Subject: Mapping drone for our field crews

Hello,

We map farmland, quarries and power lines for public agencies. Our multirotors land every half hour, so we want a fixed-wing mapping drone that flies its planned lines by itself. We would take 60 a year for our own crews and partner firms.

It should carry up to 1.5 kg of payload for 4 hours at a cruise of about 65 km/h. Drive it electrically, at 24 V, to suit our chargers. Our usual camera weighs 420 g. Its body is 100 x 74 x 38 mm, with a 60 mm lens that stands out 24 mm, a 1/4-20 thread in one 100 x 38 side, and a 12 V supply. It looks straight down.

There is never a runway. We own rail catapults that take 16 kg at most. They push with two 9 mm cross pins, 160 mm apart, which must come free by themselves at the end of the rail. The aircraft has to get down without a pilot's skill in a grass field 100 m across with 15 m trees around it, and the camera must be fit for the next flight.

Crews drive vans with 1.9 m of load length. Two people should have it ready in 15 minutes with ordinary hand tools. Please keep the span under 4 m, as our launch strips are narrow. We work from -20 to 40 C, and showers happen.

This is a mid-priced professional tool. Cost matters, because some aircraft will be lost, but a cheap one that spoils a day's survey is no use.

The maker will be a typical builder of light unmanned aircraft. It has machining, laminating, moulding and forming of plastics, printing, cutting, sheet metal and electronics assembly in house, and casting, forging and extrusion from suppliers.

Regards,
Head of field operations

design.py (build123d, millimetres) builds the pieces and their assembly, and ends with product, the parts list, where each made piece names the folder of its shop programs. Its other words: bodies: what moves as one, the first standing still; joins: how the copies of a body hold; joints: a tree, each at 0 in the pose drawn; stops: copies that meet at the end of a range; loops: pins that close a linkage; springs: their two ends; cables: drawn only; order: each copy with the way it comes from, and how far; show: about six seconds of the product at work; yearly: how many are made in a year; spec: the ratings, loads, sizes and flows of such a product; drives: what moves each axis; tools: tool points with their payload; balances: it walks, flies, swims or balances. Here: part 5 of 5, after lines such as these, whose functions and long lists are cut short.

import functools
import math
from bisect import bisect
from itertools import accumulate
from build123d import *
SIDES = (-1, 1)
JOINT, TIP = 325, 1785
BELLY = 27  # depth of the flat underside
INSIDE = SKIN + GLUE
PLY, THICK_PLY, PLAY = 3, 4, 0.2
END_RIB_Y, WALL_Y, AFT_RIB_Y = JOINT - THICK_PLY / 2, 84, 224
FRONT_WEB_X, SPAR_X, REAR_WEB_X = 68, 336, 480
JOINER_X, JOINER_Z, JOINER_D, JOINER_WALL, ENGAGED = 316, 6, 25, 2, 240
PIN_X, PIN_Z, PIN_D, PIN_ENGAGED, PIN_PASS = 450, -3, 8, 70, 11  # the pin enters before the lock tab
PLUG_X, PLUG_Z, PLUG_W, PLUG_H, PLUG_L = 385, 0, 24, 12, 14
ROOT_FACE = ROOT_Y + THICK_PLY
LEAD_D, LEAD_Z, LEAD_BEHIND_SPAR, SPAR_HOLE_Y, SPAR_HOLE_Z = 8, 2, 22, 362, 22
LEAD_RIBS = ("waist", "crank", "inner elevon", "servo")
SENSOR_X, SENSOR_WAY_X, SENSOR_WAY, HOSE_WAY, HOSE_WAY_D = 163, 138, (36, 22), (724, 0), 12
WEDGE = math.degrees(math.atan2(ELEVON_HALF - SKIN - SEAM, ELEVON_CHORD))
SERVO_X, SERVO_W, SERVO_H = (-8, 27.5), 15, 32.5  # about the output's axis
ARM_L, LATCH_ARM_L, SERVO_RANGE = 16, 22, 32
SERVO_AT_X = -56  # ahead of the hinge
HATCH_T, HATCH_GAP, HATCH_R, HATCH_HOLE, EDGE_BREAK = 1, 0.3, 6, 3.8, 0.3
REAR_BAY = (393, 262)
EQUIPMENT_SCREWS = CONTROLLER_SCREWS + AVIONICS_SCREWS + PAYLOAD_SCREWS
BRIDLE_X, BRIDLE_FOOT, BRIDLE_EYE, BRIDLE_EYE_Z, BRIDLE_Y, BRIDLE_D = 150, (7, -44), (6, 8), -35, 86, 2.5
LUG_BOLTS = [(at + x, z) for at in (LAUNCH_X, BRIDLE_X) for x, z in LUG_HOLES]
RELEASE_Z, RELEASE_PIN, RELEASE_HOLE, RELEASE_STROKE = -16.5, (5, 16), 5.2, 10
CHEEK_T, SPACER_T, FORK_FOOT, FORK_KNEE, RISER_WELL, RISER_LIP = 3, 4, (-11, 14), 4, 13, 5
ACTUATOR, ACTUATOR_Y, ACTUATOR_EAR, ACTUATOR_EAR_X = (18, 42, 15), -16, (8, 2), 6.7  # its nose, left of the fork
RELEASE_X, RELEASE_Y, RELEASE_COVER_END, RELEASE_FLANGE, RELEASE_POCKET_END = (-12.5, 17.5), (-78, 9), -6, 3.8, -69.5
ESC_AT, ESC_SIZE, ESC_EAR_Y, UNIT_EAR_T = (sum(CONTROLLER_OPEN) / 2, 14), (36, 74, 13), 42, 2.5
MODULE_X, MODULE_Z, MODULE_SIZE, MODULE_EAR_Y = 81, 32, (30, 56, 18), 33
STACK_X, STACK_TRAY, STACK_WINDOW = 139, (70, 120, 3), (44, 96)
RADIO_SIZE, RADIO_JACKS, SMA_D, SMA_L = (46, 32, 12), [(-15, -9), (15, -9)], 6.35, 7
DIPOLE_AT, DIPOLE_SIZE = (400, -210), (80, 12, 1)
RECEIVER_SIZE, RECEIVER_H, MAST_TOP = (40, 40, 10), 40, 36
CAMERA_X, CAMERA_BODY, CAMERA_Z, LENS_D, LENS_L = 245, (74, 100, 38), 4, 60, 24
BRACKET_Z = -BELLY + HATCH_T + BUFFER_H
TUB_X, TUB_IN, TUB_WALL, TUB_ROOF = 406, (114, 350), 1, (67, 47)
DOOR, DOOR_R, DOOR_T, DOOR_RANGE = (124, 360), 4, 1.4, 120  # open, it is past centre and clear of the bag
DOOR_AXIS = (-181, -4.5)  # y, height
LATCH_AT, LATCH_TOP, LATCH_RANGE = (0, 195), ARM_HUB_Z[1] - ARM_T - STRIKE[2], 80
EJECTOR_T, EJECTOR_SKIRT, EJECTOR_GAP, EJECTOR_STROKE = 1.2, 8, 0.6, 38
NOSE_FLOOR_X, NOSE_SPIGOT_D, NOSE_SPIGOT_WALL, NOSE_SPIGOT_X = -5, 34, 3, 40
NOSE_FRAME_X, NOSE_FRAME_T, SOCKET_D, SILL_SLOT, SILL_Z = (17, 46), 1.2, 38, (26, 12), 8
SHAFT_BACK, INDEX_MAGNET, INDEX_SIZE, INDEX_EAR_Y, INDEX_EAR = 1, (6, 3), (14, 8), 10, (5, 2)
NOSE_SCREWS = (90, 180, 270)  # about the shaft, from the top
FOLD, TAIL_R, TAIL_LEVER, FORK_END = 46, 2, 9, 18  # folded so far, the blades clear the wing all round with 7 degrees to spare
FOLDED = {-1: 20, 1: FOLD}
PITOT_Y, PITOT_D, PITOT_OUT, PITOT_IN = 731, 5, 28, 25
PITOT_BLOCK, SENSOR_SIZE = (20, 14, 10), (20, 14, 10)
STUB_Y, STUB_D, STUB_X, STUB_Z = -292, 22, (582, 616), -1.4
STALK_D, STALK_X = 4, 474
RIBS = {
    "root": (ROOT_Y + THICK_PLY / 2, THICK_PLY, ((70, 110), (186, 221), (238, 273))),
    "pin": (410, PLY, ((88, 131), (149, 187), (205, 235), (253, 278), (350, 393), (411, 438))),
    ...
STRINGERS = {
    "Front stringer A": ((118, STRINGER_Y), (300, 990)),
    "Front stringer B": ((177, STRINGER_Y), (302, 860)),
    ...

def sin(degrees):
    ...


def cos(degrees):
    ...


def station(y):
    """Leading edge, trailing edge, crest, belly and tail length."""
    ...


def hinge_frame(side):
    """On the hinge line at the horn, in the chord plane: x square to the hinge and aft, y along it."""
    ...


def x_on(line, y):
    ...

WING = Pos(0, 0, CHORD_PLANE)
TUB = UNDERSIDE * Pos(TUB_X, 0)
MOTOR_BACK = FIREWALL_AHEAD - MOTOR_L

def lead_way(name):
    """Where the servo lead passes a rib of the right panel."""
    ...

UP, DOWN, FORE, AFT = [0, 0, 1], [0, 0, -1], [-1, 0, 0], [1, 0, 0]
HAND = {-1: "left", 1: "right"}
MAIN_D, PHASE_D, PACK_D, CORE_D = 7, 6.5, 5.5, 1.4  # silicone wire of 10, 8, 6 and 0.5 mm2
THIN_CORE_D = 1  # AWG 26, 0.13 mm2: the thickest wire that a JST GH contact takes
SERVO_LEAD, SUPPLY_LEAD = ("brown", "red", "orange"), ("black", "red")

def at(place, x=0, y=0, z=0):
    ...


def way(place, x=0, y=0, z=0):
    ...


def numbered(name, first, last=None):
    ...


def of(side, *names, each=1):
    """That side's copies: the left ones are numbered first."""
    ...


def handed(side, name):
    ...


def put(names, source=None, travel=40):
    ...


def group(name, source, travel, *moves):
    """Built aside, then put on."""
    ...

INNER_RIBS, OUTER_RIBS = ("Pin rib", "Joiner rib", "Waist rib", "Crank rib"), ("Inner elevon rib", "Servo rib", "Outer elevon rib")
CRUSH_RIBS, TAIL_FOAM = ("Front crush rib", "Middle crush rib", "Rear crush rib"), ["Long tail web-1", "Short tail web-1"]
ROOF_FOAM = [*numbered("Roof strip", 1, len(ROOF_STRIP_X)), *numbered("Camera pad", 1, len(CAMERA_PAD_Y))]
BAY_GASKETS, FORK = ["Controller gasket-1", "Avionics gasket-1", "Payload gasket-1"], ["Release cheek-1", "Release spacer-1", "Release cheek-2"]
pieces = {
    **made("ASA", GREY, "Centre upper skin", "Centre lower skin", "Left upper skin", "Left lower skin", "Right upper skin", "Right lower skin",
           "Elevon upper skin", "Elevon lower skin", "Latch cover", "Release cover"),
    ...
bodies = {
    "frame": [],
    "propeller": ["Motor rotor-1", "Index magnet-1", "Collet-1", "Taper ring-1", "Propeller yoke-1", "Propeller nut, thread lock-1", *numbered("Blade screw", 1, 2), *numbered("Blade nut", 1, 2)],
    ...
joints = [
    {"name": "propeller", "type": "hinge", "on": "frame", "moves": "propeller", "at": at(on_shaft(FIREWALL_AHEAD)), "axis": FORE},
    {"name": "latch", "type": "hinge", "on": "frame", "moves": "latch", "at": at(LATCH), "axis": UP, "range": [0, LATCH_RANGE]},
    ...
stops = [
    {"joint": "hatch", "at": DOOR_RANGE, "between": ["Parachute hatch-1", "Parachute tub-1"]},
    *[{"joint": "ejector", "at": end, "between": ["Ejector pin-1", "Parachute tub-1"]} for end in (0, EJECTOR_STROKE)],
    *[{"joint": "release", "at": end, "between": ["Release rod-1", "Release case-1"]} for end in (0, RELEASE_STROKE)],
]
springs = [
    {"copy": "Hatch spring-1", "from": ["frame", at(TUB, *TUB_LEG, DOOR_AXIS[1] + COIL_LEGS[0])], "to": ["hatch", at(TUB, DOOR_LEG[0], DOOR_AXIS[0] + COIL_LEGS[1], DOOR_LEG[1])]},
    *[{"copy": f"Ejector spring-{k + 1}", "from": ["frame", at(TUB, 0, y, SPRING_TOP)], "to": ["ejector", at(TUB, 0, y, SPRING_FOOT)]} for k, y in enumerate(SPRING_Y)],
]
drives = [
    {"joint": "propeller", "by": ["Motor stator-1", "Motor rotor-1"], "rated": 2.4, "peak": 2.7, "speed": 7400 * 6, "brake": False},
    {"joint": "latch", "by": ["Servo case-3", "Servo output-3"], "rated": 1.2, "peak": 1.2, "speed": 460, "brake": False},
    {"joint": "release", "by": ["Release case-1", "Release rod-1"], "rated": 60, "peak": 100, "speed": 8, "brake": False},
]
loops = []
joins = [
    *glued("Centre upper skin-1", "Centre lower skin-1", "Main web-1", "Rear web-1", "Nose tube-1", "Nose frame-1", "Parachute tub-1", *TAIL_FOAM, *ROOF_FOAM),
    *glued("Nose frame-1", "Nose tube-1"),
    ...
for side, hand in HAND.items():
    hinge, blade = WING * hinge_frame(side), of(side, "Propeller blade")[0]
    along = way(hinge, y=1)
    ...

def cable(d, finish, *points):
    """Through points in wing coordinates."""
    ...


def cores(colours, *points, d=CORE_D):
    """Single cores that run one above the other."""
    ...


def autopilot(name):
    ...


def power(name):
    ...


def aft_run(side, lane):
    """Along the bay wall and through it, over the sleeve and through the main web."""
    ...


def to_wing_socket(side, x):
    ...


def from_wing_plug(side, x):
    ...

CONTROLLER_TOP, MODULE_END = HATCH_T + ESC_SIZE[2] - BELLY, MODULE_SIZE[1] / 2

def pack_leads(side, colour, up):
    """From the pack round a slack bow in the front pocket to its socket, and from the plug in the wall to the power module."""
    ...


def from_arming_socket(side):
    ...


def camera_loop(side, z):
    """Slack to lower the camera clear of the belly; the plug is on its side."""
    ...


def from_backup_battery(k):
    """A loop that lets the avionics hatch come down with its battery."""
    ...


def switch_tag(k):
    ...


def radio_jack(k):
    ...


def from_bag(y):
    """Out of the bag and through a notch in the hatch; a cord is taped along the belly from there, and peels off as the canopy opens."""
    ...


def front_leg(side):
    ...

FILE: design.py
def rear_riser():
    """Over the fork's lip, and in a spliced loop round the release pin."""
    lip = [(RISER_WELL / 2 + RISER_LIP + (RISER_LIP + BRIDLE_D / 2 + PLAY) * cos(a), RISER_LIP - BELLY + (RISER_LIP + BRIDLE_D / 2 + PLAY) * sin(a)) for a in (270, 225, 180)]
    eye = [((RELEASE_PIN[0] + BRIDLE_D + PLAY) / 2 * cos(a), RELEASE_Z + (RELEASE_PIN[0] + BRIDLE_D + PLAY) / 2 * sin(a)) for a in (10, 55, 100, 145, 190)]
    return cable(BRIDLE_D, "yellow fabric", *from_bag(0), *[(JOINER_X + x, 0, z) for x, z in (*lip, *eye, (-1, RELEASE_Z - 5.5), (4, RELEASE_Z - 9))])


cables = [
    *[lead for side in SIDES for colour, up in (("red", 1), ("black", -1)) for lead in pack_leads(side, colour, up)],
    cable(MAIN_D, "red", *from_arming_socket(-1), (97, -67, -12), (83, -63, 1), (79, -48, 16), (79, -MODULE_END, 21)),
    cable(MAIN_D, "red", *from_arming_socket(1), (100, 60, -10), (89, 50, -7), (82, 36, CONTROLLER_TOP + 2)),
    cable(MAIN_D, "black", (77, MODULE_END, 23), (75, 40, 23), (70, 53, 16), (65, 57, 2), (62, 48, -8), (62, 36, CONTROLLER_TOP + 2)),
    *[cable(PHASE_D, colour, *[(62 + 21 * cos(a), y, CONTROLLER_TOP + 21 * sin(a)) for a in (0, 15, 52, 90)], (NOSE_FRAME_X[1], y, SILL_Z), (26, y, 4), (NOSE_FLOOR_X, y, 4), (-MOTOR_BACK, y, 18))
      for colour, y in (("red", -6.6), ("yellow", 0), ("black", 6.6))],
    cable(2.5, "grey", (INDEX_SIZE[1] - MOTOR_BACK, 0, 0), (-20, 1, -3), (NOSE_FLOOR_X, 3.3, -4), (26, 3.3, -3), (38, 3.3, 1.5), (NOSE_FRAME_X[1], 3.3, 3.4), (54, 3.3, 2), (62, 3.3, -5), (64, 3.3, CONTROLLER_TOP)),
    cable(CORE_D, "red", (90, -18, MODULE_Z - MODULE_SIZE[2]), (90, -24, 6), (90, -40, 2), (85, -49, 0), *switch_tag(2)[::-1]),
    cable(CORE_D, "red", *switch_tag(3), (78, -46, 3), (93, -36, -1), (101, -20, 1), (101, 20, 0), (103, 40, -5), (112, 54, -7), (122, 56, -5), *[(x + CORE_D, y, z) for x, y, z in power("supply")[::-1]]),
    cable(CORE_D, "black", (90, 18, MODULE_Z - MODULE_SIZE[2]), (92, 22, 7), (103, 40, -1), (112, 53, -3), (120, 54, -4), *power("supply")[::-1]),
    cable(CORE_D, "red", *from_backup_battery(0), (106, -22, -14), (95, -33, -8), (80, -35, 0), *switch_tag(1)[::-1]),
    cable(CORE_D, "red", *switch_tag(0), (84, -38, -3), (91, -27, -5), *[(x, y - CORE_D, z) for x, y, z in power("backup")[::-1]]),
    cable(CORE_D, "black", *from_backup_battery(1), (101, -9, -13), (95, -15, -7), *power("backup")[::-1]),
    cable(2, "black", (MODULE_X + MODULE_SIZE[0] / 2, -12, 20), (101, -19, 16), (103, -34, 10), (107, -47, 10), (116, -54, 12), *autopilot("current")[::-1]),
    cable(2, "white", *autopilot("controller"), (116, 54, 12), (107, 47, 8), (97, 34, 0), (89, 26, -7), (87, 24, CONTROLLER_TOP)),
    *cores(SERVO_LEAD, *power("release"), (188, -21, -9), (197, -38, -12), (202, -58, -12), (216, -65, -12), (280, -65, -13), (300, -66, -13), (309, -65, -14), (312, ACTUATOR_Y - ACTUATOR[1], RELEASE_Z), d=THIN_CORE_D),
    cable(3, "black", *autopilot("link"), (STACK_X, -56, 5), *power("link")[::-1]),
    cable(2, "black", *autopilot("camera"), (184, 26, 24), (196, 44, 22), *camera_loop(1, 14)),
    *cores(SUPPLY_LEAD, *power("camera"), (190, -30, -5), (198, -44, 4), *camera_loop(-1, 14)),
    *cores(SERVO_LEAD, *power("latch"), (150, 60, 2), *aft_run(1, 0), (358, 234, 19), (372, AFT_RIB_Y, 12), (396, 213, 6), (TUB_X + LATCH_AT[0], LATCH_AT[1] + SERVO_W / 2, 4)),
    cable(3.5, "black", *autopilot("receiver"), (166, 65, 15), *aft_run(1, 1), (360, 246, 20), (REAR_BAY[0] - RECEIVER_SIZE[1] / 2, 250, RECEIVER_H + 3 - BELLY)),
    cable(3, "grey", *autopilot("airspeed"), (152, 68, 15), *aft_run(1, 2), *to_wing_socket(1, 4)),
    *cores(SERVO_LEAD, *power("right servo"), (166, 68, 2), *aft_run(1, 3), *to_wing_socket(1, -4)),
    cable(3, "black", *autopilot("radio"), (166, -61, 15), *aft_run(-1, 0), (372, -244, 12), (385, -250, -4), (385, -250, HATCH_T + RADIO_SIZE[2] - BELLY)),
    *cores(SUPPLY_LEAD, *power("radio"), (140, -64, -3), *aft_run(-1, 1), (374, -252, 12), (388, -258, -4), (388, -258, HATCH_T + RADIO_SIZE[2] - BELLY)),
    *cores(SERVO_LEAD, *power("left servo"), (168, -68, 2), *aft_run(-1, 3), *to_wing_socket(-1, -4)),
    cable(2.5, "black", *radio_jack(0), (410, -280, 8), (430, -287, 9), (PIN_X - 2, STUB_Y, 7), (466, STUB_Y, STUB_Z + 1), (STALK_X, STUB_Y, STUB_Z)),
    cable(2.5, "black", *radio_jack(1), (402, -238, 8), (401, -222, 5), (400, DIPOLE_AT[1], -12), (*DIPOLE_AT, INSIDE + DIPOLE_SIZE[2] - BELLY)),
    *map(front_leg, SIDES), rear_riser(),
    cable(3, "grey", *from_wing_plug(1, -4)[:1], (PLUG_X - 6, 354, 4), (362, SPAR_HOLE_Y, 16), *[(x, SPAR_HOLE_Y, SPAR_HOLE_Z) for x in (SPAR_X + 8, JOINER_X, 260, 192, 182)],
          (171, 356, 13), (SENSOR_X + 6, ROOT_FACE + SENSOR_SIZE[2], 2)),
    *[cable(3, "white", (station(PITOT_Y)[0] + PITOT_IN + PITOT_BLOCK[0], PITOT_Y, z), (217, PITOT_Y - 2, z), (x_on(STRINGERS["Front stringer A"], HOSE_WAY[0]), HOSE_WAY[0], z), (236, 700, z + 2),
            (208, RIBS["joiner"][0], z + 4), (168, RIBS["pin"][0], z + 4), (SENSOR_X - 3, 360, z), (SENSOR_X - 4, ROOT_FACE + SENSOR_SIZE[2], z)) for z in (-2, 2)],  # the probe's two hoses
    *[core for side in SIDES for core in cores(
        SERVO_LEAD, *from_wing_plug(side, 4), *[(x, side * (y + beside), z) for x, y, z in map(lead_way, LEAD_RIBS) for beside in (-12, 12)],
        *[at(hinge_frame(side), x, side * y, LEAD_Z + 1) for x, y in ((-77, -8), (-77, 18), (-72, 29), (SERVO_AT_X + SERVO_X[0], 31))])],
]


def centre_frame():
    moves = [put("Main web-1"), put(numbered("Bay wall", 1, 2), FORE), put(numbered("Aft rib", 1, 2), AFT), put("Rear web-1", AFT)]
    moves += group("fork", FORE, 30, put(FORK[1]), *[put(of(side, "Release cheek"), [0, side, 0], 10) for side in SIDES])
    moves += [put("Joiner sleeve-1", [0, 1, 0], 420), put("Nose frame-1", FORE, 50)]
    moves += group("release housing", DOWN, 30, put("Release housing-1"), put(numbered("Release insert", 1, 2), DOWN, 10))
    moves += group("deck", UP, 60, put("Avionics deck-1"), put(numbered("Deck insert", 1, 6), DOWN, 10))
    for side, hand in HAND.items():
        out, inward = [0, side, 0], [0, -side, 0]
        moves += [put(of(side, "Launch lug", "Bridle lug"), DOWN, 60), put(of(side, "Lug washer", each=len(LUG_BOLTS)), out, 10), put(of(side, "Lug screw", each=len(LUG_BOLTS)), out, 20)]
        moves += [put(of(side, "Lug nut", each=len(LUG_BOLTS)), inward, 12), put(of(side, "Frame screw", each=2), out, 15), put(of(side, "Battery plug"), out, 20), put(of(side, "Pack stop", each=2), FORE, 20)]
        moves += [put([*of(side, "Tray beam", each=2), *of(side, "Front web")], out, 10), put(of(side, "Battery tray"), out, 10), put(of(side, *CRUSH_RIBS, "Wall pad"), UP, 20)]
        moves += group(f"{hand} end rib", out, 30, put(of(side, "End rib")), put(of(side, "Lock tab"), inward, 70), put(of(side, "Wing socket", "Pin bush"), inward, 10),
                       put(of(side, "Anchor nut", each=2), inward, 10), put(of(side, "Fin dowel", each=2), out, 10))
        moves += [put(handed(side, "centre tape"), FORE, 20)]
    return group("centre frame", DOWN, 90, moves)

def panel(side):
    hand, out, inward = HAND[side], [0, side, 0], [0, -side, 0]
    hinge = WING * hinge_frame(side)
    span_out, span_in = way(hinge, y=side), way(hinge, y=-side)
    balls, sockets, nuts, caps, splices = (of(side, name, each=2) for name in ("Link ball", "Link socket", "Pushrod nut", "Outer cap", "Spar splice"))
    return group(
        f"{hand} panel", out, ENGAGED + 10,
        put(of(side, "Inner spar web")), put(of(side, "Crank rib"), out, 10), put(of(side, "Outer spar web"), UP), put(of(side, *INNER_RIBS[:-1], *OUTER_RIBS), UP, 60),
        put(of(side, "Lead grommet", each=4), out, 10), put(splices[0], UP, 10), put(splices[1], DOWN, 10),
        group(f"{hand} root", inward, 70, put(of(side, "Root rib")), put(of(side, "Lock block", "Wing plug"), out, 20), put(of(side, "Lock insert"), UP, 10)),
        put(of(side, "Wing joiner"), inward, 260), put(of(side, "Incidence pin"), inward, 100),
        put([handed(side, "upper cap"), caps[0]], UP), put([handed(side, "lower cap"), caps[1]], DOWN),
        [put("Pitot probe-1", inward, 20), put("Airspeed sensor-1", out, 15)] if side > 0 else [],
        put(of(side, *STRINGERS), DOWN, 80), put(handed(side, "panel tape"), FORE, 45), put(handed(side, "upper skin"), UP, 70), put(handed(side, "wing tip"), out, 10), put(of(side, "Hinge web"), DOWN),
        group(f"{hand} underside", DOWN, 50, put(handed(side, "lower skin")), put(of(side, "Access frame"), UP), put(of(side, "Access insert", each=4), DOWN, 10)),
        group(f"{hand} elevon", way(Rot(0, WEDGE + 1, 0), x=1), 70,
              put(of(side, "Elevon lower skin")), put(of(side, "Elevon horn"), DOWN), put(of(side, "Elevon spar"), UP), put(of(side, "Elevon core", "Elevon end rib", each=2), UP),
              put(of(side, "Hinge strip"), UP), put(of(side, "Elevon upper skin"), UP)),
        group(f"{hand} servo", DOWN, 30,
              put(of(side, "Servo case", "Servo output")), put(of(side, "Servo arm"), span_in, 10), put(of(side, "Arm screw"), span_in, 10),
              put(handed(side, "servo cover"), DOWN), put(of(side, "Servo screw", each=2), span_in, 10)),
        put(of(side, "Access screw", each=4), DOWN, 10),
        group(f"{hand} pushrod", DOWN, 20, put(of(side, "Pushrod")),
              *[put(names, way(hinge, x=end), 15) for k, end in enumerate(SIDES) for names in (nuts[k], [balls[k], sockets[k]])]),
        put(of(side, "Link screw", each=2), span_in, 15), put(of(side, "Link nut", each=2), span_out, 8),
    )


order = [
    put("Centre upper skin-1"),
    put(ROOF_FOAM, DOWN, 60),
    *centre_frame(),
    put(TAIL_FOAM, DOWN), put("Tail antenna-1", AFT, 130),
    *group("tub", DOWN, 75, put("Parachute tub-1"), put(numbered("Ejector spring", 1, 2), DOWN, 60), put("Ejector-1", DOWN, 70),
           *[put(of(side, "Ejector pin", each=2), [0, side, 0], 16) for side in SIDES], put("Latch housing-1", [0, 1, 0], 20), put(numbered("Latch insert", 1, 2), DOWN, 10), put("Hatch gasket-1", DOWN, 15)),
    *group("belly", DOWN, 60, put("Centre lower skin-1"), put(["Equipment frame-1", "Strip antenna-1", *numbered("Battery frame", 1, 2), *numbered("Access frame", 3, 4)], UP),
           put([*numbered("Equipment insert", 1, len(EQUIPMENT_SCREWS)), *numbered("Battery insert", 1, 12), *numbered("Access insert", 9, 16)], DOWN, 10), put("Arming socket-1", DOWN, 25)),
    put([*BAY_GASKETS, *numbered("Battery gasket", 1, 2)], DOWN, 10),
    put("Nose tube-1", FORE, 60),
    *group("motor", FORE, 80, put("Firewall-1"), put(["Motor stator-1", "Motor rotor-1"], AFT, 45), put(numbered("Motor screw, thread lock", 1, 4), FORE, 40),
           put("Index magnet-1", AFT, 10), put("Index sensor-1", AFT, 10), put(numbered("Index screw", 1, 2), AFT, 10)),
    *[put(f"Nose screw-{k + 1}", way(Rot(angle, 0, 0), z=1), 10) for k, angle in enumerate(NOSE_SCREWS)],
    {"put": ["Power module-1"], "path": [[0, 0, -15], [ESC_AT[0] - MODULE_X, 0, 0], [0, 0, -50]]}, put(numbered("Module screw", 1, 2), DOWN, 60),
    *group("controller", DOWN, 30, put("Heat plate-1"), put("Controller cover-1", UP), put("Motor controller-1", UP), put(numbered("Controller screw", 1, 2), UP), put("Main switch-1", DOWN, 25)),
    put(numbered("Rubber mount", 1, 4), DOWN, 70),
    *group("boards", DOWN, 60, put("Avionics tray-1"), put(numbered("Short standoff", 1, 4), DOWN, 10), put("Autopilot board-1", DOWN, 10),
           put(numbered("Long standoff", 1, 4), DOWN, 10), put("Power board-1", DOWN, 10), put(numbered("Board screw", 1, 4), DOWN, 10)),
    put(numbered("Tray screw", 1, 4), DOWN, 60),
    *group("avionics hatch", DOWN, 30, put("Avionics hatch-1"), put(["Backup clip-1", "Vent mesh-1"], UP), put("Backup battery-1", UP)),
    *group("camera", DOWN, 80, put("Payload hatch-1"), put("Camera window-1", UP), put(numbered("Camera mount", 1, 4), UP), put(numbered("Mount screw", 1, 4), DOWN, 10),
           put("Camera bracket-1", UP), put(numbered("Mount nut", 1, 4), UP), put("Camera-1", UP, 60), put("Camera screw-1", FORE, 15)),
    put(numbered("Equipment hatch screw", 1, len(EQUIPMENT_SCREWS)), DOWN, 10),
    {"group": "release", "steps": [put(["Release case-1", "Release rod-1"]), put("Release pin-1", [0, 1, 0], 10)]},
    {"put": ["@release"], "path": [[0, RELEASE_POCKET_END + PLAY + ACTUATOR[1] - ACTUATOR_Y, 0], [0, 0, -25]]},
    put(numbered("Release case screw", 1, 2), DOWN, 15), put("Release cover-1", DOWN, 10), put(numbered("Release cover screw", 1, 2), DOWN, 10),
    *group("radio", DOWN, 30, put("Radio cover-1"), put("Radio modem-1", UP)),
    *group("receiver", DOWN, 60, put("Receiver cover-1"), put("Satellite receiver-1", UP)),
    put(numbered("Access screw", 9, 16), DOWN, 10),
    put(["Servo case-3", "Servo output-3"], DOWN, 45), put(numbered("Servo screw", 5, 6), DOWN, 25), put("Latch cover-1", DOWN, 10), put(numbered("Latch cover screw", 1, 2), DOWN, 10),
    put("Parachute-1", DOWN, 75), {"group": "hatch", "steps": [put("Parachute hatch-1"), put("Hatch spring-1", [0, -1, 0], 35)]},
    {**put("@hatch", DOWN, 30), "turn": {"at": at(TUB, 0, *DOOR_AXIS), "axis": FORE, "angle": DOOR_RANGE - 10}},
    put("Hinge pin-1", AFT, 120), put("Latch arm-1", DOWN, 10), put("Arm screw-3", DOWN, 10),
    *[step for side in SIDES for step in (put(of(side, "Fin"), [0, side, 0], 70), *[put(of(side, name, each=2), [0, side, 0], 20) for name in ("Fin washer", "Fin screw")], *panel(side))],
    put(numbered("Wing lock screw", 1, 2), UP, 20),
    put(numbered("Battery pack", 1, 2), DOWN, 70),
    {"put": numbered("Battery strap", 1, 4), "in_place": "tied"},  # the loops go onto the beams before the packs, and the buckles are shut after them
    *[{"put": of(side, "Battery socket"), "path": [[0, 18 * side, 0], [0, 0, -50]]} for side in SIDES],
    put(numbered("Battery hatch", 1, 2), DOWN, 10), put(numbered("Battery hatch screw", 1, 12), DOWN, 10),
    put("Collet-1", FORE, 20), put("Taper ring-1", FORE, 45),
    *group("propeller", FORE, 35, put("Propeller yoke-1"),
           *[[put(of(side, "Propeller blade"), [0, side, 0], 20), put(of(side, "Blade screw"), [0, 0, -side], 25), put(of(side, "Blade nut"), [0, 0, side], 10)] for side in SIDES]),
    put("Propeller nut, thread lock-1", FORE, 20),
    put("Arming plug-1", DOWN, 20),
]

BLADES_OPEN = {f"{hand} blade": -FOLDED[side] for side, hand in HAND.items()}
BLADES_FOLDED = {f"{hand} blade": FOLD - FOLDED[side] for side, hand in HAND.items()}

product = {
    "name": "Fixed-wing mapping drone, flying wing of 3.57 m span",
    "yearly": 60,
    "balances": True,  # it flies; it lands on its back, and is rigged on a trestle or stands on its fins and nose
    "pieces": pieces,
    "bodies": bodies,
    "joins": joins,
    "joints": joints,
    "stops": stops,
    "loops": loops,
    "drives": drives,
    "springs": springs,
    "tools": [{"on": "Camera bracket-1", "at": at(WING, CAMERA_X, 0, BRACKET_Z), "payload_kg": 1.5}],
    "cables": cables,
    "order": order,
    "show": [
        {"move": {"propeller": 360, **BLADES_OPEN}, "seconds": 1},
        {"move": {"propeller": 1080, "left servo": -SERVO_RANGE, "right servo": -SERVO_RANGE}, "seconds": 1, "steady": True},
        {"move": {"propeller": 1800, "left servo": SERVO_RANGE}, "seconds": 1, "steady": True},
        {"move": {"propeller": 2520, "left servo": -SERVO_RANGE, "right servo": SERVO_RANGE}, "seconds": 1, "steady": True},
        {"move": {"propeller": 2880, "left servo": 0, "right servo": 0}, "seconds": 0.7},
        {"move": {**BLADES_FOLDED, "latch": LATCH_RANGE}, "seconds": 0.7},
        {"move": {"hatch": DOOR_RANGE}, "seconds": 0.6},
        {"move": {"ejector": EJECTOR_STROKE, "parachute": TUB_ROOF[0]}, "seconds": 0.5},
        {"move": {"release": RELEASE_STROKE}, "seconds": 1.3},
    ],
    "spec": {
        "size": [873, 2 * TIP, 280],
        "grams": 15000,
        "volts": 24,
        "watts": 380,  # mean draw in cruise; 2,000 W in the climb
        "run_hours": 4,
        "use": "outdoor",
        "celsius": [-20, 40],
        "rpm": 7400,
        "hot": {pack: 40 for pack in numbered("Battery pack", 1, 2)},  # the packs' heating foils have a thermostat
    },
}
